**Hand-over note: core-handling robot for engine foundries**

I visited a group of engine foundries that buys by tender and marks bids line by line. They want a six-axis floor-mounted robot arm, delivered with a core gripper and a valve box. It lifts coated sand cores out of the core shop, and later carries heavier tools. With similar customers we expect 400 a year.

**What it must do**
- Carry 500 kg at the flange, tool included, with the centre of mass up to 250 mm ahead of the flange and 300 mm off its axis.
- Reach 2,826 mm from the base axis to the wrist centre.
- Turn at least 330° about the base, and run every axis at 65°/s or more.
- Repeat within ±0.1 mm.
- Hold its load when the power fails, and the core when the air fails.

**The core:** 100 kg, 600 x 215 mm, gripped on two faces 540 mm apart. The gripper needs 20 mm of free space each side when open.

**The site**
- Plinth 1,250 mm square. Existing M24 threads at (±440, ±360) and (±360, ±440) mm from its centre; 20 mm locating pins at (400, 400) and (-400, -400).
- The crane allows 2,800 kg for the robot with gripper and valve box.
- Tool flange to ISO 9409-1-200-6-M12.
- 400 V three-phase, air at 6 bar.
- Up to 55 °C, abrasive dust, washing down: IP65.

**Duty and upkeep:** three shifts, 20,000 hours before the gearing is opened. Their fitters want to change any motor on site without draining oil, and to read the valve lamps with the box shut.

**Price:** upper middle. They'll pay for uptime, not for finish.

**Our side:** we're a machine builder. At 400 a year, large permanent tooling won't pay for itself, and assembly is by hand with a crane.

---

I start with the load. The wrist centre is 290 mm behind the flange in my layout, so the payload's centre lies at most √(540² + 300²) = 618 mm from it. That gives 500 x 9.81 x 0.618 = 3.0 kNm at axes 4 and 5, and 500 x 9.81 x 0.3 = 1.5 kNm at axis 6. The reach comes from 500 mm of shoulder offset, a 1,300 mm link arm and a forearm of 1,025 mm with a 55 mm drop: 500 + 1,300 + 1,026 = 2,826 mm.

**Twenty-five kilonewton-metres at the shoulder**

Stretched out level, the payload sits 1.300 + 1.026 + 0.618 = 2.944 m from axis 2 and asks for 14.4 kNm. I estimate 11 kNm more for the arm's own weight. A 9 kW motor with 48 Nm at standstill, through 225 to 1 at 85%, gives 9.2 kNm continuously and 28.7 kNm at peak. The drive could lift this load but not hold it all day.

A motor and reducer nearly three times as strong would cure that, but would add mass and heat. Coil springs for this force would be bulky. I choose a hydropneumatic cylinder between the column's tail and the link arm, shortest with the link upright. Its 80 mm piston and 40 mm rod leave 3,770 mm². Laying the link level draws the rod out 245 mm and pushes 0.92 l into 4 l of gas, so 160 bar rises to about 208. The pull is 78 kN on a 213 mm lever, or 16.7 kNm. About 8.7 kNm is left for the drive.

The cylinder hangs on 50 mm pins of 42CrMo4. At the full 86 kN the pin bends at 86,000 x 25.25 / 12,200 = 178 MPa where it leaves the casting. A hollow horn on the column carries the rear pin.

At the elbow the payload asks for 8.1 kNm and the wrist about 1.6. An iron counterweight behind the elbow, estimated at 185 kg, takes back some 1.2. That leaves 8.5 kNm against 9.8 from the same motor through 240 to 1. A parallelogram linkage would let the elbow motor sit at the shoulder, but adds pivots that wear in dust and narrows the working range.

Axis 1 lifts nothing, but it accelerates roughly 9,000 kg m² at full stretch. Its 25.5 kNm peak reaches 90°/s in just over half a second. I put its motor 213 mm beside the axis, so that the cables can rise through a 100 mm sleeve in the middle. A motor on the axis would force them round the outside, where ±185° of turn would drag them. The pinion teeth end up 264 mm below the motor flange, so the pinion gets its own 6210 bearing in the column floor.

**Three drives through one wrist**

Motors in the wrist would be simple, but they'd stick out beside the core and load the elbow. I stack the three 19 kg motors behind the elbow instead, where they also act as counterweight. The price is a long gear train.

The axis 4 motor drives a hollow reducer in the neck through spur gears and a side shaft. A central shaft for axis 5 and a tube round it for axis 6 pass through that reducer. Nested bevel pairs turn both drives into one cheek of the fork, where spur gears with idlers carry them to the axis 5 line. One ends at the axis 5 reducer, the other turns through a last bevel pair to axis 6. The controller has to correct for the coupling between the axes.

With 21 Nm at standstill, axes 4, 5 and 6 hold 3.6, 3.8 and 2.5 kNm. All six reducers are bought cycloidal units whose main bearings also carry the joints; axis 5 has a further ball bearing in the far cheek. Planetary units tend to have more play, which the repeatability can't spare.

The arm is aluminium and its shafts are steel. Over 840 mm between bearings and 35 K of warming they differ by about 0.3 mm, so the side shafts have 0.8 mm of end play.

The bolted joints must hold peak torque by friction. At the elbow, fifteen M20 at 150 kN on a 290 mm circle hold 15 x 150 x 0.15 x 0.145 = 48.9 kNm against 30.6, and against 150 x 240 / 0.85 = 42.4 if the brake drops at speed. The neck collar is held by 36 radial M6. Their friction alone gives at best 36 x 12.3 x 0.15 x 0.11 = 7.3 kNm against a peak of 8.5, so each runs inside an 8 mm spring pin. Peak torque puts 8,500 / 0.11 / 36 = 2.1 kN on a pin, and the payload's bending about as much again, against 12 kN in single shear.

**What is cast and what is cut**

At 400 a year, sand casting suits the large hollow housings: patterns are affordable, and welded boxes would need much hand work and stress relief. Base, column and link arm are ductile iron. Arm, gear case and wrist housings are A356 aluminium, because all of it loads the shoulder, and what lies ahead of the elbow loads axis 3 as well. I allow 1.5° of draft and 3 mm of stock on most machined faces. Shafts are turned; gears are 16MnCr5, case-hardened and ground in the bore. Covers, brackets and the valve box are laser-cut. The small box over the resolver board is the one moulded piece.

**Holding the core, and feeding the gripper**

Two guided air cylinders draw the jaws together with 4 kN each. With an assumed friction of 0.3 on the rubber pads they hold 2 x 4,000 x 0.3 = 2.4 kN, against 1.0 kN of core weight. The pads sit opposite the core's centre. If they gripped one end, with the hand pointing down, the core's centre would lie 0.17 m aside and twist with 981 x 0.17 = 167 Nm, against 2,400 x 0.08 = 192 from friction that also carries the weight. A piloted check valve on each cylinder traps the air if the supply fails. The second is fed from ahead of the first, because with one valve for both, a burst hose between the cylinders would drop the core. The valve box stands above the elbow, away from the gripper, with a window over the lamps. Its hose slides through two guides and draws on a spare loop as the wrist turns.

Motor and resolver cables rise from a panel at the base. Those of axes 1 and 2 end on the column; the rest follow the link arm in conduit and loop round the elbow. Air at 0.1 bar in the arm keeps dust out.

**Putting it together**

The base stands on blocks while the column is lowered on with its reducer already fitted, because that reducer's case screws go in from below. The link arm follows with the reducers of axes 2 and 3, then the balancer, pinned without pressure. The arm's fifteen screws go in through a 336 mm opening in the link's far side. The wrist is built on a bench and slid on whole; then come the wrist motors, the elbow motor, the counterweight and the valve box.

The main motors plug into keyed sockets, so they come out with the oil still in. The wrist motors run into a greased case, but the counterweight has to come off first.

**Against the hand-over note**

- Payload: to be tested. By rated torque, every motor holds it at standstill, but such ratings usually end at 40 °C, so 55 °C isn't shown. Axis 2 is tightest, at about 8.8 of 9.2 kNm with the link some 10° above level, partly on my estimate of the arm's weight. Gas 15 K colder than at charging costs it another 0.9, which is too much, so the charge is set at shop temperature. Axis 2 still needs a larger balancer piston or a stronger motor, sized once the arm is weighed and the maker has given the torque at 55 °C. At full speed only 60% of rated torque lasts, so the mean over a work cycle has to be worked out, and the reducers' tilting loads still need their maker's word.
- Reach: met, 2,826 mm.
- Base turn: met, 370° against 330°. Only the controller limits it; I have fitted no mechanical stop there. A fault could tear the cables or drive the arm into someone, so protection against that is missed. Still to be worked out are a trailing stop, blocks that narrow the turn to suit the cell, and buffers that take 0.5 x 9,000 x 1.57² = 11.1 kJ at full speed, with the motor perhaps still pushing.
- Speed: met by the gearing. Axis 3 is slowest, at 75°/s against 65.
- Repeatability: to be tested. Play in the axis 6 train adds up to about 0.05 rad at the motor. Through 140 to 1 that is 0.1 mm at 300 mm off the axis, half the permitted band. The trains of axes 4 and 5 add their own, so the total has to be worked out, and the gears cut with less play if it fills the band.
- Power failure: met. Even without gas, the axis 2 brake gives 150 x 225 = 33.8 kNm before friction, against about 25.4; a brake of 110 Nm would give only 24.8. A gauge shows the charge, and a robot without it must not run. The stop that this calls for is missed: a pressure sensor, read against the link's angle, that halts the robot when the charge falls. Its cable, its input to the stop circuit and its limits over angle and temperature have still to be worked out. Neither this sensor nor the axis 1 stop is in the model below, and both hold up its release.
- Core: jaws open 27 mm a side against 20, met. Grip and air failure are to be tested.
- Plinth: met. The foot is 1,050 mm square and the sockets reach 563 mm from the centre, against 625. Floor bolts, pins and tool flange match.
- Mass: met by estimate, at 2,495 kg against 2,800.
- Supply: met. The motors are for 400 V, and at 6 bar each cylinder draws with 7,360 x 0.6 = 4.4 kN before friction, for the 4 kN I count on.
- IP65 at 55 °C: to be tested. The valve box first needs seals at its door and ports, which aren't in the model yet.
- 20,000 hours: to be tested. The tube's rear bearing in the wrist is among the parts to watch, at an estimated 30,000. The reducers' life has yet to be worked out from the duty cycle and their maker's ratings.
- Motor change without draining: met, but whatever a motor holds up must be propped before it comes out, since the brake goes with it. With an empty flange the balancer lifts the level link with 16.7 - 11 = 5.7 kNm, and harder with the arm folded back. So for motor 2 the gas is let off once the link is propped, until the gauge reads zero, and the balancer is charged again with the new motor in. A charging set must come with the robot, but isn't in the model yet.
- Visible lamps: met if the chosen valves have them in their upper three quarters, which is what the window shows.
- Price: not costed.

Two more weak spots are mine. The middle shaft whirls at about 3,600 rpm and runs at 3,000, which is too close, so its 25 mm middle must become thicker. And arm, link arm, column and swing housing have heavy places that the risers don't feed well. They need chills or thinner sections, and I want the first castings cut open.

design.py (build123d, millimetres) builds the pieces and their assembly, and ends with product, the parts list, where each made piece names the folder of its shop programs. Part 1 of 4:

FILE: design.py
"""Six-axis foundry robot, 500 kg payload and 2,826 mm reach, with its valve box and core gripper."""

import math
from functools import cache
from typing import NamedTuple

from build123d import *


# ---------------------------------------------------------------- kinds of feature

ADD, CUT = Mode.ADD, Mode.SUBTRACT
PITCH = {3: 0.5, 4: 0.7, 5: 0.8, 6: 1, 8: 1.25, 10: 1.5, 12: 1.75, 16: 2, 20: 2.5}
UP, DOWN = Location(), Rot(180, 0, 0)
NEAR, FAR = Rot(90, 0, 0), Rot(-90, 0, 0)
REAR = Plane((0, 0, 0), (0, 0, 1), (1, 0, 0)).location
FRONT = Plane((0, 0, 0), (0, 0, 1), (-1, 0, 0)).location


def at(x, y, z, way=UP):
    """A place whose own z axis points that way."""
    return Pos(x, y, z) * way


def lift(z, turn=0):
    return Pos(0, 0, z) * Rot(0, 0, turn)


def polar(radius, angle):
    return radius * math.cos(math.radians(angle)), radius * math.sin(math.radians(angle))


def ring(d, count, start=0):
    return tuple(polar(d / 2, start + 360 * k / count) for k in range(count))


def grid(across, high):
    return tuple((x * across / 2, y * high / 2) for x, y in ((1, 1), (-1, 1), (-1, -1), (1, -1)))


def pair(across):
    return (-across / 2, 0), (across / 2, 0)


CENTRE = ((0, 0),)


class Holes(NamedTuple):
    """Holes in a face whose z axis points out of the metal: plain, countersunk, reamed, tapped (blind) or threaded (through)."""
    face: Location
    points: tuple
    d: float
    depth: float
    kind: str = "plain"
    fine: float = 0

    @property
    def pitch(self):
        return self.fine or PITCH[self.d]

    def places(self, above=0):
        return [self.face * Pos(x, y, above) for x, y in self.points]


class Seat(NamedTuple):
    """A round milled cut, cleared to this height over its floor. A face keeps what lies inside inner; a bore starts from a cored hole and has a lead-in."""
    floor: Location
    d: float
    height: float
    inner: float = 0
    bore: bool = False


class ORing(NamedTuple):
    """An O-ring in a groove of this face."""
    bore: float
    cord: float
    face: Location

    @property
    def groove(self):
        (width, depth), middle = GROOVES[self.cord], self.bore + self.cord
        return Seat(self.face * lift(-depth), middle + width, depth, middle - width)

    @property
    def place(self):
        return self.face * lift(-GROOVES[self.cord][1] / 2)


GROOVES = {2: (2.8, 1.5), 3: (4, 2.3)}  # width and depth by cord: 25% and 23% squeeze, 76% fill


class Reducer(NamedTuple):
    """A two-stage cycloidal reducer along z, with the carrier's output face at z = 0."""
    carrier: float
    body: float
    flange: float
    flange_from: float
    flange_to: float
    length: float
    nose: float
    case_holes: tuple
    case_screw: int
    carrier_holes: tuple
    carrier_screw: int
    post_circle: float
    crank_circle: float
    sun: float
    pins: int
    ratio: int
    kg: float
    post_half_angle: float = 27


class Motor(NamedTuple):
    """A servomotor with its flange at z = 0 and its shaft toward +z."""
    side: float
    length: float
    pilot: float
    circle: float
    screw: int
    flange: float
    rotor: float
    journal: float
    sockets: tuple
    kg: float


class Shaft(NamedTuple):
    """Lengths as (d, from, to) outside and inside, the places of circlips, and keys as (middle, length)."""
    outside: tuple
    clips: tuple = ()
    keys: tuple = ()
    inside: tuple = ()


class Spur(NamedTuple):
    teeth: int
    bore: float
    hub: float = 0
    hub_from: float = 0
    hub_to: float = 16


class Bevel(NamedTuple):
    """A mitre gear with the apex of its cones at the origin."""
    teeth: int
    face: float
    bore: float
    seat_from: float
    hub: float
    back: float


# ---------------------------------------------------------------- axes and pose

SHOULDER_OUT, SHOULDER_UP, LINK_LENGTH, FOREARM, DROP, HAND = 500, 1045, 1300, 1025, 55, 290
A1_ANGLE, A2_ANGLE, A3_ANGLE, A4_ANGLE, A5_ANGLE, A6_ANGLE = 90, -104, 119, 5, 25.5, 3
RANGES = {"A1": (-185, 185), "A2": (-130, 20), "A3": (-100, 144), "A4": (-350, 350), "A5": (-120, 120), "A6": (-350, 350)}
POSE = dict(zip(RANGES, (A1_ANGLE, A2_ANGLE, A3_ANGLE, A4_ANGLE, A5_ANGLE, A6_ANGLE)))

FLOOR, BASE = Location(), lift(0, A1_ANGLE)
SHOULDER = Pos(-SHOULDER_OUT, 0, SHOULDER_UP)
LINK = SHOULDER * Rot(0, -90 - A2_ANGLE, 0)
ELBOW = Pos(0, 0, LINK_LENGTH)
ARM = LINK * ELBOW * Rot(0, 90 - A3_ANGLE, 0)
NECK = ARM * Pos(-FOREARM, 0, -DROP)
WRIST = NECK * Rot(A4_ANGLE, 0, 0)
SWING = WRIST * Rot(0, -A5_ANGLE, 0)
TOOL = SWING * Rot(A6_ANGLE, 0, 0) * at(-HAND, 0, 0, FRONT)

STOCK, DRAFT, LEAD_IN, CLIP_PLAY = 3, 1.5, 0.5, 0.05
SLOPE = math.tan(math.radians(DRAFT))

# ---------------------------------------------------------------- reducers and motors


def clusters(d, count, step):
    """Bolts in three groups, one through each post of a carrier."""
    return tuple(polar(d / 2, post + step * (k - (count - 1) / 2)) for post in (60, 180, 300) for k in range(count))


WRIST_BOLTS, NECK_BOLTS = (tuple((x, y) for x, y in ring(268, 24, start) if abs(y) > 20) for start in (0, 7.5))
R1 = Reducer(520, 580, 690, 45, 75, 150, 8, ring(650, 20, 9), 16, clusters(410, 5, 11), 20, 410, 290, 130, 30, 200, 205)
R2 = Reducer(450, 510, 600, 5, 35, 140, 5, ring(556, 24), 16, ring(310, 16, 11.25), 20, 320, 230, 48, 60, 225, 175)
R3 = Reducer(350, 400, 476, 5, 35, 125, 5, ring(440, 24), 12, clusters(290, 5, 12.5), 20, 290, 178, 36, 60, 240, 100, 32)
R4 = Reducer(220, 248, 290, 78, 96, 106, 24, WRIST_BOLTS, 10, (), 6, 160, 128, 46, 40, 200, 29)
R5 = Reducer(206, 232, 276, 30, 48, 82, 3, ring(254, 24), 8, ring(152, 20), 12, 150, 106, 24, 60, 215, 22)
R6 = Reducer(174, 196, 250, 25, 47, 82, 6, ring(228, 24), 8, ring(150, 20, 9), 10, 126, 92, 22, 40, 140, 17)
A1_FACE, MAIN_FACE, A4_FACE, A5_FACE, A6_FACE = 565, 150, 350, -128, -262
PIN_PLAY, CRANK_PLAY, CENTRE_WHEEL, WHEEL_RECESS = 0.3, 0.1, 360, 18

# Four oil rooms: A1 in the base, A2 and A3 in the link arm, and the wrist. The gear case behind the arm is greased.
# Faces with no land for an O-ring take liquid gasket: the A4 reducer's flange, the gear case, the swing cartridge's flange, and the A2 carrier round its hold-down holes.
CASE_RINGS = {unit: ORing(bore, cord, lift(unit.flange_to)) for unit, bore, cord in ((R1, 600, 3), (R2, 520, 3), (R3, 410, 3), (R5, 236, 2), (R6, 205, 2))}
CARRIER_RINGS = {R1: [ORing(506, 3, DOWN)], R3: [ORing(320, 3, DOWN), ORing(90, 3, DOWN)], R4: [ORing(190, 3, DOWN)]}
INPUT_SEALS = {R2: (48, 62, 8), R3: (28, 40, 7)}

SOCKET_REACH = 32
MAIN_MOTOR = Motor(190, 300, 180, 215, 12, 18, 110, 40, (at(SOCKET_REACH, 122, -165, REAR), at(SOCKET_REACH, 122, -220, REAR)), 38)
WRIST_MOTOR = Motor(140, 260, 110, 165, 10, 14, 80, 28, (at(-20, 86, -195), at(20, 86, -195)), 19)
MOTOR_RINGS = {MAIN_MOTOR.pilot: ORing(182, 2, UP), WRIST_MOTOR.pilot: ORing(118, 2, UP)}
MOTOR_PILOT, MAIN_SHAFT, MAIN_SHAFT_LENGTH = 3.5, 32, 58
A1_MOTOR_OFFSET, A1_MOTOR_ANGLE, A1_MOTOR_Z, A2_MOTOR_Y, A3_MOTOR_Y = 213, 64, 820, 115, -105
A1_MOTOR_XY = polar(A1_MOTOR_OFFSET, A1_MOTOR_ANGLE)
A1_MOTOR = at(*A1_MOTOR_XY, A1_MOTOR_Z)
A2_MOTOR = SHOULDER * at(0, A2_MOTOR_Y, 0, NEAR)
A3_MOTOR = at(0, A3_MOTOR_Y, 0, NEAR)
MAIN_MOTOR_BOLTS, WRIST_MOTOR_BOLTS = ring(MAIN_MOTOR.circle, 4, 45), ring(WRIST_MOTOR.circle, 4, 45)

# ---------------------------------------------------------------- small bought parts

KEYS = {20: (6, 6, 3.5, 2.8), 32: (10, 8, 5, 3.3), 35: (6, 6, 3.5, 2.8), 50: (6, 6, 3.5, 2.8)}  # DIN 6885: width, height, depth in shaft and hub; hollow shafts take the 6 mm key
CLIPS = {20: (19, 1.2, 2.6), 35: (33, 1.5, 3.9), 50: (47, 2, 5.1)}  # DIN 471: groove, thickness, width
BEARINGS = {"6004": (20, 27, 42, 12), "6007": (35, 44, 62, 14), "6210": (50, 63, 90, 20), "16007": (35, 44, 62, 9), "61826": (130, 142, 165, 18)}  # bore, inner ring, outside, width
NEEDLE_D, NEEDLE_LENGTH, THRUST, RACE, PRESS = 26, 12, 2, 1, 0.02
SHAFT_BEARING_SEAT, NEEDLE_SEAT = BEARINGS["6004"][2] - PRESS, NEEDLE_D - PRESS
CLAMP_HEIGHT, CLAMP_FOOT, CLAMP_WIDTH, CLAMP_RING, CLAMP_BOLTS = 45, 12, 36, 66, pair(84)
SMALL_CONDUIT, LARGE_CONDUIT = 42, 50
GUIDE_BORE, GUIDE_RING, GUIDE_WIDTH = 58, 70, 16
PLUG_THREAD, PLUG_PITCH, BUFFER_D, BUFFER_HEIGHT, BLOCK_THICK = 16, 1.5, 34, 22, 20
HOLD_DOWN = 7  # holes by which the iron castings are screwed to the mill's table

# ---------------------------------------------------------------- base

FOOT, FOOT_CORNER, FOOT_RELIEF, FOOT_TOP, PAD_D, PAD_GRID = 1050, 130, 6, 36, 190, 800
BASE_TOP, BASE_CEILING, POT_FLOOR, BASE_WALL = A1_FACE - R1.flange_to, 440, 405, 16
DRUM_D, DRUM_SHEET, DRUM_FROM, DRUM_TO, BAND_TOP = 900, 2, 50, 572, 85
BASE_NECK, TUNNEL_WIDTH, TUNNEL_TOP = 750, 340, 240
SLEEVE_D, SLEEVE_BORE, SLEEVE_FROM, SLEEVE_SEAT, SLEEVE_SEAL = 110, 100, 385, 25, (130, 12)
PANEL_FACE, PANEL_SIZE, PANEL_SHEET = at(FOOT / 2, 0, 128, REAR) * lift(0, -90), (334, 220), 6
STRAP_FACE, STRAP_SIZE, STRAP_SHEET = at(370, 0, FOOT_TOP), (270, 110), 8
PANEL, STRAP = BASE * PANEL_FACE, BASE * STRAP_FACE
STRAP_CLAMP = at(-112, 0, STRAP_SHEET) * lift(0, 90)
ANCHOR_BOSS, ANCHOR_TOP = 60, 48
ANCHORS = tuple((x + s * math.copysign(40, x), y - s * math.copysign(40, y)) for x, y in grid(PAD_GRID, PAD_GRID) for s in (1, -1))
BASE_HOLES = {
    "hold-down": Holes(at(0, 0, FOOT_TOP), grid(440, 980), HOLD_DOWN, FOOT_TOP),
    "floor pin": Holes(at(0, 0, FOOT_TOP), grid(PAD_GRID, PAD_GRID)[::2], 20, FOOT_TOP + 2, "reamed"),
    "reducer": Holes(at(0, 0, BASE_CEILING, DOWN) * lift(0, -A1_MOTOR_ANGLE), R1.case_holes, 17.5, BASE_TOP - BASE_CEILING),
    "panel": Holes(PANEL_FACE, grid(314, 196), 6, 12, "tapped"),
    "strap": Holes(STRAP_FACE, ((85, -38), (85, 38)), 8, 14, "tapped"),
    "anchor": Holes(at(0, 0, ANCHOR_TOP), ANCHORS, 26, ANCHOR_TOP),  # for M24 floor bolts
    "plug": Holes(at(170, 105, POT_FLOOR - 16, DOWN), CENTRE, PLUG_THREAD, 16, "threaded", PLUG_PITCH),
    **{f"drum {a}": Holes(lift(68, a) * at(DRUM_D / 2 - DRUM_SHEET, 0, 0, REAR), CENTRE, 6, 12, "tapped") for a in range(30, 360, 60)},
}
BASE_SEATS = {
    **{f"floor pad {k}": Seat(at(x, y, 0, DOWN), PAD_D + 6, STOCK) for k, (x, y) in enumerate(grid(PAD_GRID, PAD_GRID), 1)},
    "screw face": Seat(at(0, 0, BASE_CEILING, DOWN), 680, STOCK, 622),
    "plug face": Seat(BASE_HOLES["plug"].face, 28, STOCK),
    "top face": Seat(at(0, 0, BASE_TOP), BASE_NECK + 6, STOCK, R1.body - 20),
    "reducer bore": Seat(at(0, 0, BASE_TOP - 20), R1.body, 20, bore=True),
    "seal bore": Seat(at(0, 0, POT_FLOOR - SLEEVE_SEAL[1]), *SLEEVE_SEAL, bore=True),
    **{f"anchor face {k}": Seat(at(x, y, ANCHOR_TOP), ANCHOR_BOSS + 4, STOCK) for k, (x, y) in enumerate(ANCHORS, 1)},
}
BOARD_SIZE, BOARD_BOLTS, BOARD_GAP, BOARD_THICK = (150, 100), grid(140, 90), 10, 1.6
BOARD_AT, POWER_AT, DATA_AT, SIGNAL_AT, AIR_AT, EARTH_AT = (-55, 16), (85, 25), (-90, -56), (48, -56), (86, -56), (124, -56)
POWER_CUTOUT, POWER_BOLTS, SOCKET_THREAD = (72, 76), grid(88, 64), 20
BOARD = PANEL * at(*BOARD_AT, -BOARD_GAP, DOWN)
HOOD, HOOD_ROOM, HOOD_DEPTH, HOOD_WALL, HOOD_FLANGE, HOOD_BOLTS = PANEL * at(BOARD_AT[0], 0, 0, DOWN), (156, 140, 4), 62, 3, 6, grid(90, 165)
HOOD_TRACK = (HOOD_ROOM[0] + 8, HOOD_ROOM[1] + 8, HOOD_ROOM[2] + 4)
RESOLVER_PITCH, RESOLVER_ROW = 22, -40
ENTRY, ENTRY_SIZE = at(0, RESOLVER_ROW - BOARD_AT[1], HOOD_DEPTH), (126, 14, 3)
ENTRY_HOLES = tuple(((k - 2.5) * RESOLVER_PITCH, 0) for k in range(6))

# ---------------------------------------------------------------- rotating column

DISC_D, DISC_UNDER, DISC_TOP, COLUMN_FLOOR, COLUMN_WALL = 930, 576, 612, 616, 19
# x, bottom, top, far side, lower shoulder, lower crease (y, z), upper crease (y, z), hollow (y, z), upper shoulder
COLUMN_ROWS = [
    (-750, 1033, 1057, 95, -40, -52, 1040, -52, 1050, -46, 1053, -40),
    (-742, 978, 1108, 105, -45, -90, 1005, -88, 1083, -67, 1095, -45),
    (-717, 912, 1170, 110, -50, -128, 970, -122, 1122, -88, 1147, -52),
    (-677, 848, 1222, 110, -60, -160, 912, -138, 1170, -101, 1197, -62),
    (-600, 772, 1274, 110, -70, -205, 840, -150, 1222, -113, 1249, -72),
    (-500, 695, 1295, 110, -80, -245, 765, -160, 1238, -123, 1267, -82),
    (-400, 628, 1274, 110, -110, -272, 690, -173, 1212, -133, 1244, -90),
    (-300, 565, 1224, 110, -180, -284, 615, -188, 1160, -145, 1193, -98),
    (-100, 540, 1122, 98, -240, -284, 575, -230, 1012, -173, 1068, -112),
    (50, 540, 1040, 82, -225, -260, 575, -236, 885, -176, 950, -135),
    (150, 540, 988, 80, -200, -230, 575, -218, 800, -160, 860, -142),
    (300, 540, 968, 80, -140, -168, 575, -160, 675, -126, 725, -120),
    (385, 560, 960, 80, -90, -112, 595, -110, 670, -106, 730, -102),
    (432, 740, 950, 80, -75, -92, 765, -93, 810, -92, 860, -88),
    (460, 850, 910, 75, -55, -68, 858, -70, 875, -69, 890, -64),
]
MOUTH, MOUTH_SIZE, MOUTH_FLARE = SHOULDER * at(12, A2_MOTOR_Y - STOCK, -2, NEAR) * lift(0, -27), (216, 186), 6
A2_BOSS_D, TOWER_SIDE, TOWER_BORE, A1_RELIEF, A2_RELIEF, RELIEF = 484, 200, 174, 366, 272, 2
TAIL_PIVOT, BALANCER_Y, EYE_WIDTH, PIN_D, PIN_DEPTH = (396, 877), 425, 50, 50, 60  # balancer pivots
PIN_FACE, TAIL = BALANCER_Y - EYE_WIDTH / 2 - 0.25, at(TAIL_PIVOT[0], 0, TAIL_PIVOT[1], FAR)
# The balancer's pin stands on a hollow horn, ovals of (y, long, high); behind it lie a thicker wall and a rib across the column
HORN, HORN_CORE = ((40, 206, 132), (PIN_FACE + STOCK, 110, 106)), ((30, 156, 80), (PIN_FACE - PIN_DEPTH - 37, 72, 52))
TAIL_WALL_FROM, TAIL_WALL_Y, TAIL_RIB_FROM, TAIL_RIB_Z = 100, 48, 265, (810, 836)
PINION_SEAT, PINION_PLAY = 12, 0.5  # the A1 pinion hangs in a bearing of its own, with end play to the motor and the carrier
CARRIER_PAD, CARRIER_PAD_SIZE = at(-100, 0, 608, FAR), (190, 32)  # it closes the A1 carrier's threads on the far side
HAND_HOLE, HAND_HOLE_SIZE = at(205, -40, 900), (170, 96)
CABLE_WINDOW, CABLE_WINDOW_SIZE = at(285, 0, 715, FAR), (120, 150)
DISC_NEAR, DISC_FAR = at(0, 0, DISC_TOP) * Rot(DRAFT, 0, 0), at(0, 0, DISC_TOP) * Rot(-DRAFT, 0, 0)
DECK_COVER_RADII, DECK_COVER_SPAN, DECK_COVER_SHEET, DECK_COVER_ANGLES = (385, 462), 38, 3, (-108, -52)
DECK_COVER_BOLTS = (polar(425, -15), polar(425, 15))
LEDGE_TOP = 655
COLUMN_CLAMPS = (at(285, 0, LEDGE_TOP) * Rot(-DRAFT, 0, 0) * Pos(0, 150), DISC_FAR * Pos(-150, 375) * lift(0, 50))
A2_STOP_R, A2_BLOCK_ANGLES, A3_STOP_R, A3_BLOCK_ANGLES = 326, (52.5, 202.5), 268, (-52.5, 232.5)
A2_LUG_ANGLES, BLOCK_EAR = (-1, -34), 25
COLUMN_HOLES = {
    "A1 carrier": Holes(at(0, 0, A1_FACE, DOWN) * lift(0, -A1_MOTOR_ANGLE), R1.carrier_holes, 20, 34, "tapped"),
    "A1 motor": Holes(A1_MOTOR, MAIN_MOTOR_BOLTS, 12, 25, "tapped"),
    "A2 carrier": Holes(A2_MOTOR, R2.carrier_holes, 22, MAIN_FACE - A2_MOTOR_Y),
    "A2 motor": Holes(A2_MOTOR, MAIN_MOTOR_BOLTS, 12, 30, "threaded"),
    "pin": Holes(at(TAIL_PIVOT[0], PIN_FACE - PIN_DEPTH, TAIL_PIVOT[1], FAR), CENTRE, 12, 24, "tapped"),
    "plug": Holes(A1_MOTOR * at(0, TOWER_SIDE / 2 + 4, -90, FAR), CENTRE, PLUG_THREAD, 16, "threaded", PLUG_PITCH),
    "gauge": Holes(DISC_NEAR, (polar(445, -25),), 8, 8, "tapped"),
    "hold-down": Holes(at(0, 0, DISC_TOP), tuple(polar(440, a + b) for a in (*DECK_COVER_ANGLES, 58, 140) for b in (-9, -3, 3, 9)), HOLD_DOWN, 36),
    "near hold-down": Holes(A2_MOTOR * lift(STOCK, -27), tuple(polar(194, a + b) for a in (0, 180) for b in range(-25, 26, 10)), HOLD_DOWN, 44),
    "far hold-down": Holes(A2_MOTOR * lift(STOCK), MAIN_MOTOR_BOLTS + ring(204, 4, 31) + ring(204, 4, 59), HOLD_DOWN, 44),
    **{f"cover {k}": Holes(DISC_NEAR * lift(0, a), DECK_COVER_BOLTS, 6, 26, "threaded") for k, a in enumerate(DECK_COVER_ANGLES, 1)},
    **{f"clamp {k}": Holes(place, CLAMP_BOLTS, 8, 20, kind) for k, place, kind in zip((1, 2), COLUMN_CLAMPS, ("tapped", "threaded"))},
}
COLUMN_SEATS = {
    "A1 face": Seat(at(0, 0, A1_FACE - 5, DOWN), R1.carrier + 46, STOCK, R1.carrier - 20),
    "A1 register": Seat(at(0, 0, A1_FACE, DOWN), R1.carrier, 5 + STOCK, A1_RELIEF - 4),
    "sleeve bore": Seat(at(0, 0, A1_FACE + SLEEVE_SEAT, DOWN), SLEEVE_D, SLEEVE_SEAT - RELIEF, bore=True),
    "A1 motor pilot": Seat(A1_MOTOR * lift(-6), MAIN_MOTOR.pilot, 6, bore=True),
    "pinion bearing seat": Seat(at(*A1_MOTOR_XY, A1_FACE + PINION_SEAT), *BEARINGS["6210"][2:], bore=True),
    "A2 motor face": Seat(A2_MOTOR, 346, STOCK, 160),
    "A2 motor pilot": Seat(A2_MOTOR * lift(-6), MAIN_MOTOR.pilot, 6, bore=True),
    "A2 register": Seat(SHOULDER * at(0, MAIN_FACE, 0, FAR), R2.carrier, STOCK + 1, A2_RELIEF - 4),
    "pin face": Seat(at(TAIL_PIVOT[0], PIN_FACE, TAIL_PIVOT[1], FAR), 116, STOCK),
    "pin bore": Seat(COLUMN_HOLES["pin"].face, PIN_D, PIN_DEPTH),
    "plug face": Seat(COLUMN_HOLES["plug"].face, 28, 2),
}

# ---------------------------------------------------------------- link arm

LINK_FACE, LINK_PARTING, LINK_POT, LINK_WALL, ROD_EYE = MAIN_FACE + R2.flange_to, 320, 343, 15, (215, -40)
# z, half width, near face and its half width, far face
LINK_ROWS = [
    (-304, 14, 285, 9, 340), (-292, 86, 262, 66, 356), (-255, 166, 245, 135, 364), (-170, 252, 232, 205, 365), (-70, 296, 228, 235, 365),
    (20, 304, 226, 238, 365), (130, 283, 225, 212, 370), (280, 236, 225, 168, 392), (480, 188, 228, 142, 416), (690, 166, 230, 138, 420),
    (890, 167, 228, 143, 416), (1060, 194, 225, 165, 396), (1200, 230, 225, 190, 374), (1300, 242, 226, 200, 368), (1400, 221, 230, 180, 366),
    (1485, 157, 242, 125, 364), (1530, 76, 262, 58, 356), (1542, 14, 285, 9, 340),
]
LINK_ROOM, CORE_HOLE_D, CORE_HOLE_Z, FAR_CORE_HOLES = (170, 1170), 56, 894, (430, 894)
ELBOW_OPENING, ELBOW_COVER_D, ELBOW_COVER_Y, ELBOW_COVER_SHEET = 336, 384, 384, 12  # the A3 carrier's screws go in here
ELBOW_RING, ELBOW_PLUGS = ORing(343, 3, DOWN), ((0, 110), (0, -130))
LINK_CLAMPS = (at(0, 424, 560, FAR), at(0, 424, 740, FAR))
LINK_HOLES = {
    "A2 case": Holes(at(0, LINK_FACE, 0, NEAR), R2.case_holes, 16, 34, "tapped"),
    "A3 case": Holes(ELBOW * at(0, LINK_FACE, 0, NEAR), R3.case_holes, 12, 26, "tapped"),
    "cover": Holes(ELBOW * at(0, ELBOW_COVER_Y, 0, FAR), ring(362, 8, 22.5), 6, 14, "tapped"),
    "pin": Holes(at(ROD_EYE[0], PIN_FACE - PIN_DEPTH, ROD_EYE[1], FAR), CENTRE, 12, 24, "tapped"),
    "plug": Holes(at(0, 362, 0, FAR), ((-170, 40), (0, 200)), PLUG_THREAD, 19, "threaded", PLUG_PITCH),
    "hold-down": Holes(at(0, 425, 650, FAR), grid(160, 600), HOLD_DOWN, 50),
    "near hold-down": Holes(at(0, 220, 650, NEAR), grid(160, 600), HOLD_DOWN, 35),
    "A2 gauge": Holes(Rot(0, 7.5, 0) * at(0, 215, -299, DOWN), CENTRE, 8, 14, "tapped"),
    "A3 gauge": Holes(ELBOW * Rot(0, 7.5, 0) * at(0, 215, 237), CENTRE, 8, 14, "tapped"),
    **{f"clamp {k}": Holes(place, CLAMP_BOLTS, 8, 26, "threaded") for k, place in enumerate(LINK_CLAMPS, 1)},
}
LINK_SEATS = {
    "A2 face": Seat(LINK_HOLES["A2 case"].face, R2.flange + 4, STOCK, R2.body - 16),
    "A2 bore": Seat(at(0, LINK_FACE + 25, 0, NEAR), R2.body, 25, bore=True),
    "A3 face": Seat(LINK_HOLES["A3 case"].face, R3.flange + 8, STOCK, R3.body - 16),
    "A3 bore": Seat(ELBOW * at(0, LINK_FACE + 25, 0, NEAR), R3.body, 25, bore=True),
    "cover face": Seat(LINK_HOLES["cover"].face, ELBOW_COVER_D + 16, 8, ELBOW_OPENING - 24),
    "pin face": Seat(at(ROD_EYE[0], PIN_FACE, ROD_EYE[1], FAR), 114, STOCK),
    "pin bore": Seat(LINK_HOLES["pin"].face, PIN_D, PIN_DEPTH),
    **{f"clamp face {k}": Seat(place, 124, STOCK) for k, place in enumerate(LINK_CLAMPS, 1)},
    **{f"plug face {k}": Seat(place, 28, 4) for k, place in enumerate(LINK_HOLES["plug"].places(), 1)},
}

# ---------------------------------------------------------------- arm, gear case and counterweight

ARM_FRONT, ARM_REAR, ARM_WALL, ARM_BORE, MOTOR_FACE, SHAFT_PITCH = -505, 329, 16, 224, 386, 84
# x, near side, far side, bottom, top, corner
ARM_ROWS = [
    (-508, -146, 146, -202, 92, 142), (-400, -147, 134, -208, 100, 128), (-250, -149, 118, -226, 128, 104),
    (-100, -150, 116, -254, 182, 76), (60, -150, 116, -276, 202, 62), (262, -150, 116, -298, 204, 62),
]
ARM_BLOCK_HALF, ARM_BLOCK_Z, ARM_RECESS, ARM_RECESS_SIZE = 100, (-302, 192), at(50, A3_MOTOR_Y - STOCK, 0, NEAR), (370, 250)
ARM_LEDGE, ARM_LEDGE_X, ARM_LUG_ANGLE = 212, (-175, 225), 158
SCREW_PAD_INNER, SCREW_PAD_HALF_ANGLE = R3.post_circle / 2 - R3.carrier_screw, R3.post_half_angle + 1  # pads for the A3 carrier's screws
DECK_FOOT = at(0, 0, ARM_LEDGE) * Rot(DRAFT, 0, 0)
POSTS, POST_D, POST_HEIGHT = ((-150, -115), (100, -115), (100, -58), (-150, -25)), 30, 78
ARM_CLAMP_X, ARM_CLAMP_Z = -300, 138
ARM_CLAMP = at(ARM_CLAMP_X, 0, ARM_CLAMP_Z) * Rot(-DRAFT, 0, 0) * Pos(0, 70)
RECESS_CLAMP = ARM_RECESS * Pos(135, 45) * lift(0, 60)
AIR_PAD, AIR_PORT = at(-295, -150, -70, NEAR), (17, 0)
WEIGHT_BOLTS, WEIGHT_PLAY = ((298, 160), (298, -270)), 0.15
ARM_HOLES = {
    "wrist": Holes(at(ARM_FRONT, 0, -DROP, FRONT), NECK_BOLTS, 8, 22, "tapped"),
    "A3 carrier": Holes(at(0, MAIN_FACE, 0, FAR), R3.carrier_holes, 20, 38, "tapped"),
    "A3 motor": Holes(A3_MOTOR, MAIN_MOTOR_BOLTS, 12, 25, "tapped"),
    "gear case": Holes(at(ARM_REAR, 0, -DROP, REAR), grid(340, 168) + grid(120, 168), 10, 20, "tapped"),
    "dowel": Holes(at(ARM_REAR, 0, -DROP, REAR), ((115, 84), (-105, -84)), 8, 12, "reamed"),
    "deck": Holes(DECK_FOOT, POSTS, 10, 20, "tapped"),
    "clamp": Holes(ARM_CLAMP, CLAMP_BOLTS, 8, 16, "tapped"),
    "recess clamp": Holes(RECESS_CLAMP, CLAMP_BOLTS, 8, 44, "threaded"),
    "air bracket": Holes(AIR_PAD, ((0, -25), (0, 25)), 8, 14, "tapped"),
    "sealing air": Holes(AIR_PAD, (AIR_PORT,), 6, 22, "threaded"),
    "near weight": Holes(at(0, -ARM_BLOCK_HALF, 0, NEAR), WEIGHT_BOLTS, 20, 40, "tapped"),
    "far weight": Holes(at(0, ARM_BLOCK_HALF - WEIGHT_PLAY, 0, FAR), tuple((x, -z) for x, z in WEIGHT_BOLTS), 20, 40, "tapped"),
}
ARM_SEATS = {
    "front face": Seat(ARM_HOLES["wrist"].face, 304, STOCK, ARM_BORE - 16),
    "wrist bore": Seat(at(ARM_FRONT + 12, 0, -DROP, FRONT), ARM_BORE, 12, bore=True),
    "rear face": Seat(ARM_HOLES["gear case"].face, 545, STOCK),
    **{f"bearing seat {k}": Seat(at(ARM_REAR - 12, 0, -DROP + k * SHAFT_PITCH, REAR), SHAFT_BEARING_SEAT, 12) for k in (-2, -1, 1, 2)},
    **{f"shaft hole {k}": Seat(at(ARM_REAR - 34, 0, -DROP + k * SHAFT_PITCH, REAR), 36 if k else 40, 34) for k in (-1, 0, 1)},
    "motor face": Seat(A3_MOTOR, 244, STOCK, 160),
    "motor pilot": Seat(A3_MOTOR * lift(-6), MAIN_MOTOR.pilot, 6, bore=True),
    "air pad": Seat(AIR_PAD, 96, STOCK),
    "A3 register": Seat(at(0, MAIN_FACE, 0, FAR), R3.carrier, STOCK + 1, 40),
    **{f"{side} pad {k}": Seat(place, 64, STOCK) for side in ("near", "far") for k, place in enumerate(ARM_HOLES[f"{side} weight"].places(), 1)},
}
CASE_SIZE, CASE_HEIGHT, CASE_ROOM, CASE_ROOM_WIDTH = (484, 194), MOTOR_FACE - ARM_REAR, 46, 98  # gear case
CASE_MOTORS = [at(k * 2 * SHAFT_PITCH, 0, CASE_HEIGHT) for k in (1, 0, -1)]
# One dowel locates the gear case; the other clocks it, in a slot that points at the first.
ROUND_DOWEL, SLOT_DOWEL = ((x, -y) for x, y in ARM_HOLES["dowel"].points)
DOWEL_SLOT, SLOT_PLAY = DOWN * Pos(*SLOT_DOWEL) * lift(0, math.degrees(math.atan2(ROUND_DOWEL[1] - SLOT_DOWEL[1], ROUND_DOWEL[0] - SLOT_DOWEL[0]))), 6
CASE_HOLES = {
    "arm": Holes(at(0, 0, CASE_HEIGHT), ARM_HOLES["gear case"].points, 11, CASE_HEIGHT),
    "dowel": Holes(DOWN, (ROUND_DOWEL,), 8, 12, "reamed"),
    **{f"motor {k}": Holes(place, WRIST_MOTOR_BOLTS, 10, 22, "tapped") for k, place in enumerate(CASE_MOTORS, 1)},
}
CASE_SEATS = {f"motor pilot {k}": Seat(place * lift(-5), WRIST_MOTOR.pilot, 5, 60) for k, place in enumerate(CASE_MOTORS, 1)}

# x, half width at the ridge and at the shoulders, bottom, top, corner
WEIGHT_ROWS = [
    (266, 168, 134, -322, 210, 50), (310, 180, 146, -334, 224, 72), (450, 191, 152, -362, 228, 104), (650, 196, 154, -378, 228, 128),
    (800, 195, 152, -372, 221, 136), (900, 188, 144, -346, 200, 134), (960, 172, 128, -292, 152, 120), (992, 132, 100, -190, 62, 90),
]
WEIGHT_WALL, WEIGHT_ROOM_END, WEIGHT_WELL, LIFT_HOLE, LIFT_HOLE_D = 21, 935, 122, (785, 130), 72
WEIGHT_WINDOW = [((200, 128), 0), ((540, 128), 110), ((632, -130), 60), ((626, -222), 25), ((200, -238), 0)]

# ---------------------------------------------------------------- wrist housings

NECK_FROM, NECK_TO, NECK_FLOOR, NECK_D = A4_FACE + R4.flange_to, FOREARM + ARM_FRONT, 502, 290
NECK_RING, NECK_SEAL = ORing(240, 3, at(NECK_TO, 0, 0, REAR)), (80, 8)
SHAFT_SEAL, SWING_SEAL = (24, 40, 7), (130, 150, 10)  # lip seals of the wrist's oil room at the drive shafts and at the A5 bearing
NECK_HOLES = {
    "wrist": Holes(at(NECK_FROM, 0, 0, FRONT), WRIST_BOLTS, 10, 20, "tapped"),
    "arm": Holes(at(NECK_FROM + 9, 0, 0, FRONT), NECK_BOLTS, 9, NECK_TO - NECK_FROM - 9),
    "gauge": Holes(Rot(-45, 0, 0) * at(490, 0, NECK_D / 2 + 1), CENTRE, 8, 12, "tapped"),
}
NECK_SEATS = {
    "front face": Seat(NECK_HOLES["wrist"].face, NECK_D + 14, STOCK, 220),
    "reducer bore": Seat(at(NECK_FROM + 12, 0, 0, FRONT), R4.body, 12, bore=True),
    **{f"bearing face {k}": Seat(at(NECK_FLOOR, 0, k * SHAFT_PITCH, FRONT), 92, 2) for k in (-1, 0, 1)},
    **{f"bearing seat {k}": Seat(at(NECK_FLOOR + 12, 0, k * SHAFT_PITCH, FRONT), SHAFT_BEARING_SEAT, 12) for k in (-1, 1)},
    "bearing bore": Seat(at(NECK_TO + 1, 0, 0, FRONT), BEARINGS["16007"][2], NECK_TO + 1 - NECK_FLOOR, bore=True),
    **{f"counterbore {k}": Seat(place, 14, 9) for k, place in enumerate(NECK_HOLES["arm"].places(), 1)},
    "spigot face": Seat(at(NECK_TO + 8, 0, 0, REAR), ARM_BORE + 12, STOCK, 50),
    "rear face": Seat(at(NECK_TO, 0, 0, REAR), NECK_D + 12, 8, ARM_BORE - 0.04),
    **{f"shaft hole {k}": Seat(at(NECK_FLOOR + 11, 0, k * SHAFT_PITCH, REAR), 36, 15) for k in (-1, 1)},
    **{f"shaft seal bore {k}": Seat(at(NECK_TO + 1, 0, k * SHAFT_PITCH, REAR), *SHAFT_SEAL[1:], bore=True) for k in (-1, 1)},
    "seal bore": Seat(NECK_RING.face, *NECK_SEAL, bore=True),
    "ring groove": NECK_RING.groove,
}

APEX, CHEEK_NEAR, CHEEK_FAR, SLOT_NEAR, SLOT_FAR, SLOT_R, SLOT_CLEAR = 240, -175, 166, -130, 100, 150, 131
FORK_END, GEAR_FLOOR, GEAR_ROOM, COVER_WIDTH, COVER_SHEET = 372, 113, 166, 206, 12
COVER_TRACK, COVER_INSIDE, FORK_PLUG, IDLER_ENTRY = (APEX + 176, 176, 86), at(APEX / 2, 0, 0, DOWN), (APEX / 4, 62), 8
IDLER_SEAT = Seat(COVER_INSIDE * lift(-IDLER_ENTRY - 1), 20.04, IDLER_ENTRY + 1)
COLLAR_D, COLLAR_SCREWS, COLLAR_SCREW_LENGTH, COUNTERSINK = 259, 36, 35, 13.44  # for ISO 10642 M6
COLLAR_PIN, COLLAR_PIN_WALL, COLLAR_PIN_LENGTH, COLLAR_PIN_SUNK = 8, 0.75, 22, 4  # a spring pin round each screw carries the shear
CHEEK_BORE, CHEEK_RECESS_D, CHEEK_RECESS_Y, CAP_D = 176, 228, -157, 130
CARTRIDGE_D, CARTRIDGE_FROM, CARTRIDGE_FLANGE, CARTRIDGE_TO, CARTRIDGE_BOLTS = 130, 75, 158, 119, ring(146, 4, 45)
FORK_ROWS = [
    (-124, -160, 132, -12, 12, 7), (-116, -168, 138, -47, 47, 12), (-90, -174, 142, -88, 88, 14), (-45, -175, 144, -119, 119, 15),
    (10, -175, 144, -130, 130, 17), (110, -174, 144, -131, 131, 34), (200, -164, 142, -132, 132, 72), (290, -143, 136, -132, 132, 116),
    (345, -132, 132, -133, 133, 130), (375, -131, 131, -133, 133, 130),
]
COLLAR_PLACES = [at(A4_FACE + 11, 0, 0, REAR) * lift(0, 360 * k / COLLAR_SCREWS) * at(COLLAR_D / 2, 0, 0, REAR) for k in range(COLLAR_SCREWS)]
COVER_BOLTS = tuple((x + dx, dy) for x, angles in ((0, (90, 150, 210, 270)), (APEX / 2, (90, 270)), (APEX, (90, 30, -30, 270))) for dx, dy in (polar(94, a) for a in angles))
THROAT_ANGLE = 180 - RANGES["A5"][1]
THROAT = SLOT_CLEAR / math.sin(math.radians(THROAT_ANGLE))
SWING_STOPS = [Rot(turn, 0, 0) * Pos(THROAT, 0) * Rot(0, -THROAT_ANGLE, 0) * Pos(110, 0) for turn in (0, 180)]
FORK_HOLES = {
    **{f"buffer {k}": Holes(place, CENTRE, 6, 10, "tapped") for k, place in enumerate(SWING_STOPS, 1)},
    "cheek": Holes(at(0, CHEEK_RECESS_Y, 0, NEAR), ring(204, 24), 10, 17, "tapped"),
    "cover": Holes(at(0, CHEEK_FAR, 0, FAR), COVER_BOLTS, 6, 14, "tapped"),
    "idler": Holes(at(APEX / 2, GEAR_FLOOR, 0, FAR), CENTRE, 20, GEAR_FLOOR - SLOT_FAR + 1, "reamed"),
    "tube cartridge": Holes(at(APEX + GEAR_FLOOR, 0, 0, REAR), CARTRIDGE_BOLTS, 6, 12, "tapped"),
    "cross cartridge": Holes(at(APEX, GEAR_FLOOR, 0, FAR), CARTRIDGE_BOLTS, 6, 12, "tapped"),
    "swing cartridge": Holes(at(0, GEAR_FLOOR, 0, FAR), CARTRIDGE_BOLTS, 6, 13, "threaded"),
}
FORK_SEATS = {
    "cheek recess": Seat(FORK_HOLES["cheek"].face, CHEEK_RECESS_D, 20, CHEEK_BORE - 16),
    "cheek bore": Seat(at(0, SLOT_NEAR + 1, 0, NEAR), CHEEK_BORE, 28, bore=True),
    **{f"gear floor {x}": Seat(at(x, GEAR_FLOOR, 0, FAR), 160, STOCK, 0 if x == APEX // 2 else 76) for x in (0, APEX // 2, APEX)},
    "swing bore": Seat(at(0, SLOT_FAR - 1, 0, FAR), CARTRIDGE_D, 14, bore=True),
    "cross bore": Seat(at(APEX, CARTRIDGE_FROM - 1, 0, FAR), CARTRIDGE_D, 39, bore=True),
    "end face": Seat(at(FORK_END, 0, 0, REAR), 280, STOCK, 196),
    "collar face": Seat(at(A4_FACE, 0, 0, REAR), COLLAR_D + 40, FORK_END - A4_FACE, COLLAR_D),
    "carrier register": Seat(at(A4_FACE, 0, 0, REAR), R4.carrier, FORK_END - A4_FACE, 160),
    "cartridge face": Seat(FORK_HOLES["tube cartridge"].face, 170, STOCK, 84),
    "tube bore": Seat(at(APEX + CARTRIDGE_FROM - 1, 0, 0, REAR), CARTRIDGE_D, 39, bore=True),
}

SWING_NEAR, SWING_FAR, SWING_D, NOSE_D, NOSE_END = A5_FACE + R5.flange_to, 97, 282, 250, A6_FACE + R6.flange_to
SWING_SEAL_Y = 68
SWING_HOLES = {
    "A5 case": Holes(at(0, SWING_NEAR, 0, NEAR), R5.case_holes, 8, 18, "tapped"),
    "A6 case": Holes(at(NOSE_END, 0, 0, FRONT), R6.case_holes, 8, 14, "tapped"),
    "A5 gauge": Holes(at(-168, -NOSE_D / 2, 0, NEAR), CENTRE, 8, 10, "tapped"),
    "A6 gauge": Holes(Rot(-37.5, 0, 0) * at(-190, 0, NOSE_D / 2), CENTRE, 8, 10, "tapped"),
}
SWING_SEATS = {
    "A5 face": Seat(SWING_HOLES["A5 case"].face, SWING_D + 8, STOCK, R5.body - 24),
    "A5 bore": Seat(at(0, SWING_NEAR + 36, 0, NEAR), R5.body, 36, bore=True),
    "bearing bore": Seat(at(0, SWING_FAR - 18, 0, FAR), 165, 18, bore=True),
    "seal bore": Seat(at(0, SWING_SEAL_Y - 1, 0, FAR), SWING_SEAL[1], SWING_SEAL[2] + 2, bore=True),
    "A6 face": Seat(SWING_HOLES["A6 case"].face, NOSE_D + 14, STOCK, R6.body - 16),
    "A6 bore": Seat(at(NOSE_END + 37, 0, 0, FRONT), R6.body, 37, bore=True),
}
CHEEK_FLANGE_THICK, CHEEK_HUB = 10, A5_FACE - CHEEK_RECESS_Y
CHEEK_FLANGE_HOLES = {
    "fork": Holes(at(0, 0, CHEEK_FLANGE_THICK), FORK_HOLES["cheek"].points, 11, CHEEK_FLANGE_THICK),
    "carrier": Holes(at(0, 0, CHEEK_FLANGE_THICK), R5.carrier_holes, 13, CHEEK_FLANGE_THICK + CHEEK_HUB),
}
FLANGE_D, FLANGE_THICK, FLANGE_BORE = 250, HAND + A6_FACE, 125  # tool face to ISO 9409-1-200-6-M12
FLANGE_HOLES = {
    "carrier": Holes(UP, R6.carrier_holes, 11, FLANGE_THICK),
    "tool": Holes(UP, ring(200, 6, 30), 12, 26, "threaded"),
    "pin": Holes(UP, ((100, 0),), 12, 14, "reamed"),
}
FLANGE_SEATS = {f"counterbore {k}": Seat(place, 18, 11) for k, place in enumerate(FLANGE_HOLES["carrier"].places(-11), 1)}
CARTRIDGE_HOLES = {"fork": Holes(at(0, 0, CARTRIDGE_TO), CARTRIDGE_BOLTS, 6.6, CARTRIDGE_TO - GEAR_FLOOR)}

# ---------------------------------------------------------------- wrist gearing

MODULE, FACE_WIDTH, BACKLASH, BEVEL_MODULE, BEVEL_ROOT = 3, 16, 0.15, 5, 1.9
PINION, A4_WHEEL, TUBE_WHEEL = Spur(28, 20, 34, -2, 38), Spur(28, 50), Spur(28, 35)
SLEEVE_WHEEL, SHAFT_WHEEL, IDLER = Spur(40, 35, 48, -8), Spur(40, 20), Spur(40, SHAFT_BEARING_SEAT)
OUTER_BEVEL, INNER_BEVEL, SWING_BEVEL = Bevel(24, 18, 35, 54, 48, 74), Bevel(16, 15, 20, 32, 34, 48), Bevel(16, 15, 35, 32, 48, 74)
INNER_PLANE, OUTER_PLANE, A4_PLANE, TUBE_PLANE, BEARING_PLANES, IDLER_PLANES = 122, 144, 464, 484, (74, 100), (124, 146)
SLEEVE_END, TUBE_END, TUBE_BEARING, COUPLING_D, COUPLING_LENGTH = 141, 271, 261.5, 35, 80
END_PLAY = 0.8
DRIVE_FROM, DRIVE_TO = NECK_FLOOR - FOREARM - 43, ARM_REAR + 43 + END_PLAY
MIDDLE_FROM, MIDDLE_TO = -462, 324
SEAL_TRACK = (SHAFT_SEAL[0], DRIVE_FROM + 55, DRIVE_FROM + 75)
DRIVE_SHAFT = Shaft(((20, DRIVE_FROM, SEAL_TRACK[1]), SEAL_TRACK, (25, SEAL_TRACK[2], DRIVE_TO - 57), (20, DRIVE_TO - 57, DRIVE_TO)),
                    (DRIVE_FROM + 1.8, DRIVE_TO - 3), ((DRIVE_FROM + 23, 25), (DRIVE_TO - END_PLAY - 23, 25)))
MIDDLE_SHAFT = Shaft(((20.02, MIDDLE_FROM, MIDDLE_FROM + 35), (25, MIDDLE_FROM + 35, MIDDLE_TO - 35), (20.02, MIDDLE_TO - 35, MIDDLE_TO)), (), ((MIDDLE_FROM + 17, 25), (MIDDLE_TO - 17, 25)))
CENTRAL_SHAFT = Shaft(((20, 28.5, 318),), (30.8, TUBE_END + THRUST + 2 * RACE), ((40, 14), (300, 25)))
CROSS_SHAFT = Shaft(((20, 28.5, 163.5),), (30.8, OUTER_PLANE + FACE_WIDTH), ((40, 14), (152, 14)))
SWING_SHAFT = Shaft(((20, -42, 163.5),), (22.8, OUTER_PLANE + FACE_WIDTH), ((-31, 14), (152, 14)))


def hollow_shaft(start, end, clips, keys):
    """A 35 mm tube with a needle bearing seat in each end."""
    seat = NEEDLE_LENGTH + 0.5
    return Shaft(((35, start, end),), clips, keys, ((NEEDLE_SEAT, start, start + seat), (22, start + seat, end - seat), (NEEDLE_SEAT, end - seat, end)))


TUBE_SHAFT = hollow_shaft(51, TUBE_END, (52.5, 114, 242.5, 260), ((65, 14), (252, 14)))
CROSS_SLEEVE = hollow_shaft(51, SLEEVE_END, (52.5, 138), ((65, 14), (123, 14)))
SWING_SLEEVE = hollow_shaft(28, SLEEVE_END, (30.5, 138), ((56, 14), (123, 14)))
IDLER_PIN = Shaft(((20.03, SLOT_FAR + 0.5, GEAR_FLOOR), (26, GEAR_FLOOR, IDLER_PLANES[0]), (20, IDLER_PLANES[0], CHEEK_FAR + IDLER_ENTRY)), (136, 144.8, 158))

# ---------------------------------------------------------------- balancer

BARREL_D, BARREL_END, PISTON_D, ROD_D, ROD_LENGTH, EYE_D, FLASK_D, FLASK_OFFSET = 100, 560, 80, 40, 590, 104, 156, 132
TAIL_PIN = Vector(TAIL_PIVOT[0], BALANCER_Y, TAIL_PIVOT[1])
ROD_PIN = (LINK * Pos(ROD_EYE[0], BALANCER_Y, ROD_EYE[1])).position
BALANCER = Plane(TAIL_PIN, ROD_PIN - TAIL_PIN, (0, 1, 0)).location

# ---------------------------------------------------------------- valve box and gripper

DECK, DECK_SHEET = DECK_FOOT * lift(POST_HEIGHT), 8
DECK_OUTLINE = [(-215, -135), (110, -135), (150, -190), (380, -190), (380, 170), (-215, 170)]
DECK_SLOT, DECK_SLOT_AT = (150, 70), (205, -100)
DECK_CLAMPS = (at(325, -130, 0, DOWN) * lift(0, 90), at(330, 110, DECK_SHEET) * lift(0, 90), at(-185, 110, DECK_SHEET) * lift(0, 90))

BOX_SIZE, BOX_DEPTH, BOX_SHEET, DOOR_SHEET, WINDOW_SIZE, PANE_SHEET = (430, 200), 102, 2, 2, (320, 102), 3
BOX_X, BOX_Y, BOX_Z, BRACKET_SHEET, BRACKET_FOOT = 166, -42, 226, 4, 70
BOX = at(BOX_X, BOX_Y, BOX_Z, NEAR)
BOX_BOLTS, BRACKET_BOLTS = grid(396, 166), ((-160, 45), (0, 45), (160, 45))
ISLAND_SIZE, ISLAND_BOLTS, PORT_D, PORT_LENGTH, PORT_DEPTH = (300, 156, 70), pair(270), 22, 26, 52
PORTS = (-90, -50, -10, 30, 70)
AIR_BRACKET_SIZE, AIR_BRACKET_SHEET, DISTRIBUTOR_Y, REGULATOR_Y = (60, 340), 6, 125, -115
FITTING_MOUTH = at(21, 0, 13, REAR)

ADAPTER_D, ADAPTER_THICK, CYLINDER_SIDE, CYLINDER_LENGTH, RAM_D, JAW_STROKE = 296, 22, 140, 170, 90, 30
# Each jaw draws with 4 kN and has 3 mm of stroke left when its pad meets the core.
CLAMP_BORE, CLAMP_ROD, CLAMP_PISTON, CLAMP_END, JAW_RESERVE = 100, 25, 20, 10, 3
JAW_RANGE = (-JAW_RESERVE, JAW_STROKE - JAW_RESERVE)
CYLINDER_BOLTS, RAM_Z = tuple((x, y + 80) for x, y in grid(116, 90)), ADAPTER_THICK + CYLINDER_SIDE / 2
JAW_FACE, JAW_THICK, JAW_WIDTH, JAW_LENGTH, JAW_BOSS, JAW_BOLTS = 290, 50, 84, 510, 132, ring(60, 4, 45)
PAD_OUTLINE = [(-60, 350), (185, 350), (185, 485), (40, 520), (-60, 520)]
PAD_BOLTS, PAD_PLATE_THICK, PAD_THICK = ((0, 385), (0, 475)), 12, 8
EAR_SHEET, EAR_BOLTS, EAR_OUTLINE = 8, pair(40), [(-34, -14), (66, -75), (106, -75), (106, 35), (66, 35), (-34, 14)]  # hose ear
EAR_HOLES = Holes(at(CYLINDER_SIDE / 2, 150, RAM_Z, REAR), EAR_BOLTS, 6, 14)
HOSE_CLAMP = at(86, -20, EAR_SHEET) * lift(0, 90)
GRIPPER_VALVE, UNIT_BOLTS = at(CYLINDER_SIDE / 2, 70, RAM_Z + 25, REAR), ((0, -32), (0, 32))
SECOND_VALVE = at(-CYLINDER_SIDE / 2, 70, RAM_Z + 25, FRONT)  # as the second cylinder sees it, which is turned by half a turn
VALVE_HOLES = [Holes(place, UNIT_BOLTS, 6, 6.5) for place in (GRIPPER_VALVE, SECOND_VALVE)]
CORE_SIZE, CORE_AT = (600, 215), (58, 530)  # the core's centre lies opposite the middle of the pads

# ---------------------------------------------------------------- features


def prism(outline, z0, z1, place=UP, mode=ADD):
    """Extrudes a sketch between two heights of a place."""
    extrude(place * lift(z0) * outline, amount=z1 - z0, dir=Plane(place).z_dir, mode=mode)


def sketch(shape, *sizes, points=CENTRE, **words):
    with BuildSketch(mode=Mode.PRIVATE) as outline:
        with Locations(*points):
            shape(*sizes, **words)
    return outline.sketch


def polygon(corners, radius=0):
    with BuildSketch(mode=Mode.PRIVATE) as outline:
        Polygon(*corners, align=None)
        if radius:
            fillet(outline.vertices(), radius)
    return outline.sketch


def sector(inner, outer, start, end):
    with BuildSketch(mode=Mode.PRIVATE) as outline:
        Circle(outer)
        Circle(inner, mode=CUT)
        Polygon((0, 0), *(polar(2 * outer, start + (end - start) * k / 2) for k in range(3)), align=None, mode=Mode.INTERSECT)
    return outline.sketch


def rod(d, z0, z1, place=UP, mode=ADD, points=CENTRE):
    prism(sketch(Circle, d / 2, points=points), z0, z1, place, mode)


def block(across, high, corner, z0, z1, place=UP, mode=ADD):
    prism(sketch(RectangleRounded, across, high, corner) if corner else sketch(Rectangle, across, high), z0, z1, place, mode)


def hexagon(flats, z0, z1, place=UP, mode=ADD):
    prism(sketch(RegularPolygon, flats / 2, 6, major_radius=False), z0, z1, place, mode)


def turned(profile, place=UP, mode=ADD):
    """Revolves a closed profile of (diameter, z) about a place's z axis."""
    revolve(place * NEAR * polygon([(d / 2, z) for d, z in profile]), Axis(place), mode=mode)


def boss(d, tip, root, place=UP, mode=ADD, draft=DRAFT):
    """A cast boss of diameter d at its tip."""
    turned([(0, tip), (d, tip), (d + 2 * abs(root - tip) * math.tan(math.radians(draft)), root), (0, root)], place, mode)


def pad(across, high, corner, root, tip, place=UP, mode=ADD, slope=SLOPE):
    """A cast block of these sizes at its root."""
    less = 2 * slope * abs(tip - root)
    loft([place * lift(root) * sketch(RectangleRounded, across, high, corner), place * lift(tip) * sketch(RectangleRounded, across - less, high - less, corner)], mode=mode)


def end_draft(start, end, place):
    """Trims both ends of a lofted body back from the parting plane."""
    reach = 2000
    back = reach * SLOPE
    prism(polygon([(start, 0), (start + back, -reach), (end - back, -reach), (end, 0), (end - back, reach), (start + back, reach)]), -reach, reach, place, Mode.INTERSECT)


def mill(seats):
    for seat in seats.values():
        inner, top = seat.d - 40 if seat.bore else seat.inner, seat.height + 1
        mouth = [(seat.d, seat.height - LEAD_IN), (seat.d + 2 * (LEAD_IN + 1), top)] if seat.bore else [(seat.d, top)]
        turned([(inner, 0), (seat.d, 0), *mouth, (inner, top)], seat.floor, CUT)


def ring_groove(seal):
    mill({"groove": seal.groove})


def track(size, more=0):
    """A rounded rectangle of (across, high, corner), grown all round."""
    across, high, corner = size
    return sketch(RectangleRounded, across + 2 * more, high + 2 * more, corner + more)


def drafted(size, more, height, mode=ADD):
    extrude(track(size, more), amount=height, dir=(0, 0, 1), taper=DRAFT, mode=mode)


def track_groove(size, face):
    """The groove for a 2 mm O-ring that is laid along a track."""
    width, depth = GROOVES[2]
    prism(track(size, width / 2) - track(size, -width / 2), -depth, 0, face, CUT)


def drill(*groups):
    """A blind thread is drilled three pitches deeper than it is tapped."""
    tools = []
    for holes in groups:
        for place in holes.places(1):
            tools.append(Solid.make_cylinder(holes.d / 2, holes.depth + 1, Plane(place * DOWN)))
            if holes.kind == "tapped":
                tools[-1] = tools[-1].fuse(Solid.make_cylinder((holes.d - holes.pitch) / 2, holes.depth + 1 + 3 * holes.pitch, Plane(place * DOWN)))
            if holes.kind == "countersunk":
                tools[-1] = tools[-1].fuse(Solid.make_cone(COUNTERSINK / 2 + 1, 1, COUNTERSINK / 2, Plane(place * DOWN)))
    add(tools, mode=CUT)


def rounded_wire(corners):
    """A closed outline through (point, setback); each corner is rounded over its setback, or chamfered if that is negative."""
    points, turns = [Vector(p) for p, _ in corners], []
    for k, (point, (_, setback)) in enumerate(zip(points, corners)):
        legs = [(points[i] - point, 0.48 if corners[i][1] else 0.96) for i in (k - 1, (k + 1) % len(points))]
        turns.append([point + leg.normalized() * min(abs(setback), share * leg.length) for leg, share in legs])
    edges = []
    for k, (point, (start, end)) in enumerate(zip(points, turns)):
        if corners[k][1] > 0:
            edges.append(Edge.make_bezier(start, start + (point - start) * 0.55, end + (point - end) * 0.55, end))
        elif corners[k][1]:
            edges.append(Edge.make_line(start, end))
        edges.append(Edge.make_line(end, turns[(k + 1) % len(points)][0]))
    return Wire(edges)


def flowing(rows, section, count=24, ruled=False):
    """Lofts sections at even steps, on curves that pass through the rows and never overshoot them."""
    steps = [math.hypot(b[0] - a[0], max(abs(v - u) for u, v in zip(a[1:5], b[1:5]))) for a, b in zip(rows, rows[1:])]
    rates = [[(v - u) / h for u, v in zip(a, b)] for a, b, h in zip(rows, rows[1:], steps)]
    slopes = [rates[0], *([2 * p * q / (p + q) if p * q > 0 else 0 for p, q in zip(a, b)] for a, b in zip(rates, rates[1:])), rates[-1]]
    wires = []
    for i in range(count):
        s, k = i * sum(steps) / (count - 1), 0
        while k < len(steps) - 1 and s > steps[k]:
            s, k = s - steps[k], k + 1
        t, h = s / steps[k], steps[k]
        ends = zip(rows[k], rows[k + 1], slopes[k], slopes[k + 1])
        row = [(1 + 2 * t) * (1 - t) ** 2 * a + t * (1 - t) ** 2 * h * p + t * t * (3 - 2 * t) * b + t * t * (t - 1) * h * q for a, b, p, q in ends]
        wires.append(rounded_wire(section(*row)))
    return Solid.make_loft(wires, ruled)


def box_section(x, near, far, bottom, top, corner):
    """A rounded box that leans away from its parting at y = 0."""
    return [((x, 0, top), 0), ((x, far, top - far * SLOPE), corner), ((x, far, bottom + far * SLOPE), corner),
            ((x, 0, bottom), 0), ((x, near, bottom - near * SLOPE), corner), ((x, near, top + near * SLOPE), corner)]


def column_section(x, bottom, top, far, low_y, crease_y, crease_z, ridge_y, ridge_z, hollow_y, hollow_z, high_y):
    return [((x, 0, top), 0), ((x, far, top - far * SLOPE), -8), ((x, far, bottom + far * SLOPE), -8), ((x, 0, bottom), 0),
            ((x, low_y, bottom - low_y * SLOPE), 60), ((x, crease_y, crease_z), 22), ((x, ridge_y, ridge_z), 20),
            ((x, hollow_y, hollow_z), 40), ((x, high_y, top + high_y * SLOPE), 36)]


def column_room_section(*row):
    """Inside, the corners are chamfered and the shallow creases stay sharp."""
    return [(point, 0 if k in (5, 6, 7) else -0.6 * abs(setback)) for k, (point, setback) in enumerate(column_section(*row))]


def link_section(z, half, near, near_half, far):
    chamfer_y = (near + LINK_PARTING) / 2
    side = [(near_half, near, 30), (half - (LINK_PARTING - chamfer_y) * SLOPE, chamfer_y, 30), (half, LINK_PARTING, 0), (half - (far - LINK_PARTING) * SLOPE, far, 38)]
    return [((x, y, z), r) for x, y, r in side] + [((-x, y, z), r) for x, y, r in reversed(side)]


def weight_section(x, half, shoulder, bottom, top, corner):
    side = [(shoulder, bottom, corner), (half - 2, -DROP - 7, 0), (half + 4, -DROP, 0), (half - 2, 7 - DROP, 0), (shoulder, top, corner)]
    return [((x, y, z), r) for y, z, r in side] + [((x, -y, z), r) for y, z, r in reversed(side)]


# ---------------------------------------------------------------- castings: the body as moulded, its core, and the machined piece


@cache
def base_body():
    half, band = FOOT / 2, DRUM_D - 2 * DRUM_SHEET
    with BuildPart() as body:
        pad(FOOT, FOOT, FOOT_CORNER, FOOT_RELIEF, FOOT_TOP)
        for x, y in grid(PAD_GRID, PAD_GRID):
            boss(PAD_D, -STOCK, FOOT_RELIEF, Pos(x, y), draft=10)
        for x, y in ANCHORS:
            boss(ANCHOR_BOSS, ANCHOR_TOP + STOCK, FOOT_TOP, Pos(x, y), draft=10)
        turned([(0, FOOT_TOP), (band, FOOT_TOP), (band - 2, BAND_TOP), (BASE_NECK, BASE_TOP + STOCK), (0, BASE_TOP + STOCK)])
        lean = SLOPE * TUNNEL_TOP
        prism(polygon([(FOOT_RELIEF, -TUNNEL_WIDTH / 2 - lean), (TUNNEL_TOP, -TUNNEL_WIDTH / 2), (TUNNEL_TOP, TUNNEL_WIDTH / 2), (FOOT_RELIEF, TUNNEL_WIDTH / 2 + lean)]), 300, half, REAR)
        ceiling, under = BASE_CEILING - STOCK, POT_FLOOR - 18
        turned([(0, 0), (band - 2 * BASE_WALL, 0), (band - 2 * BASE_WALL - 6, BAND_TOP), (BASE_NECK - 20, ceiling), (R1.body + 36, ceiling), (R1.body + 30, under), (0, under)], mode=CUT)
    return body.part
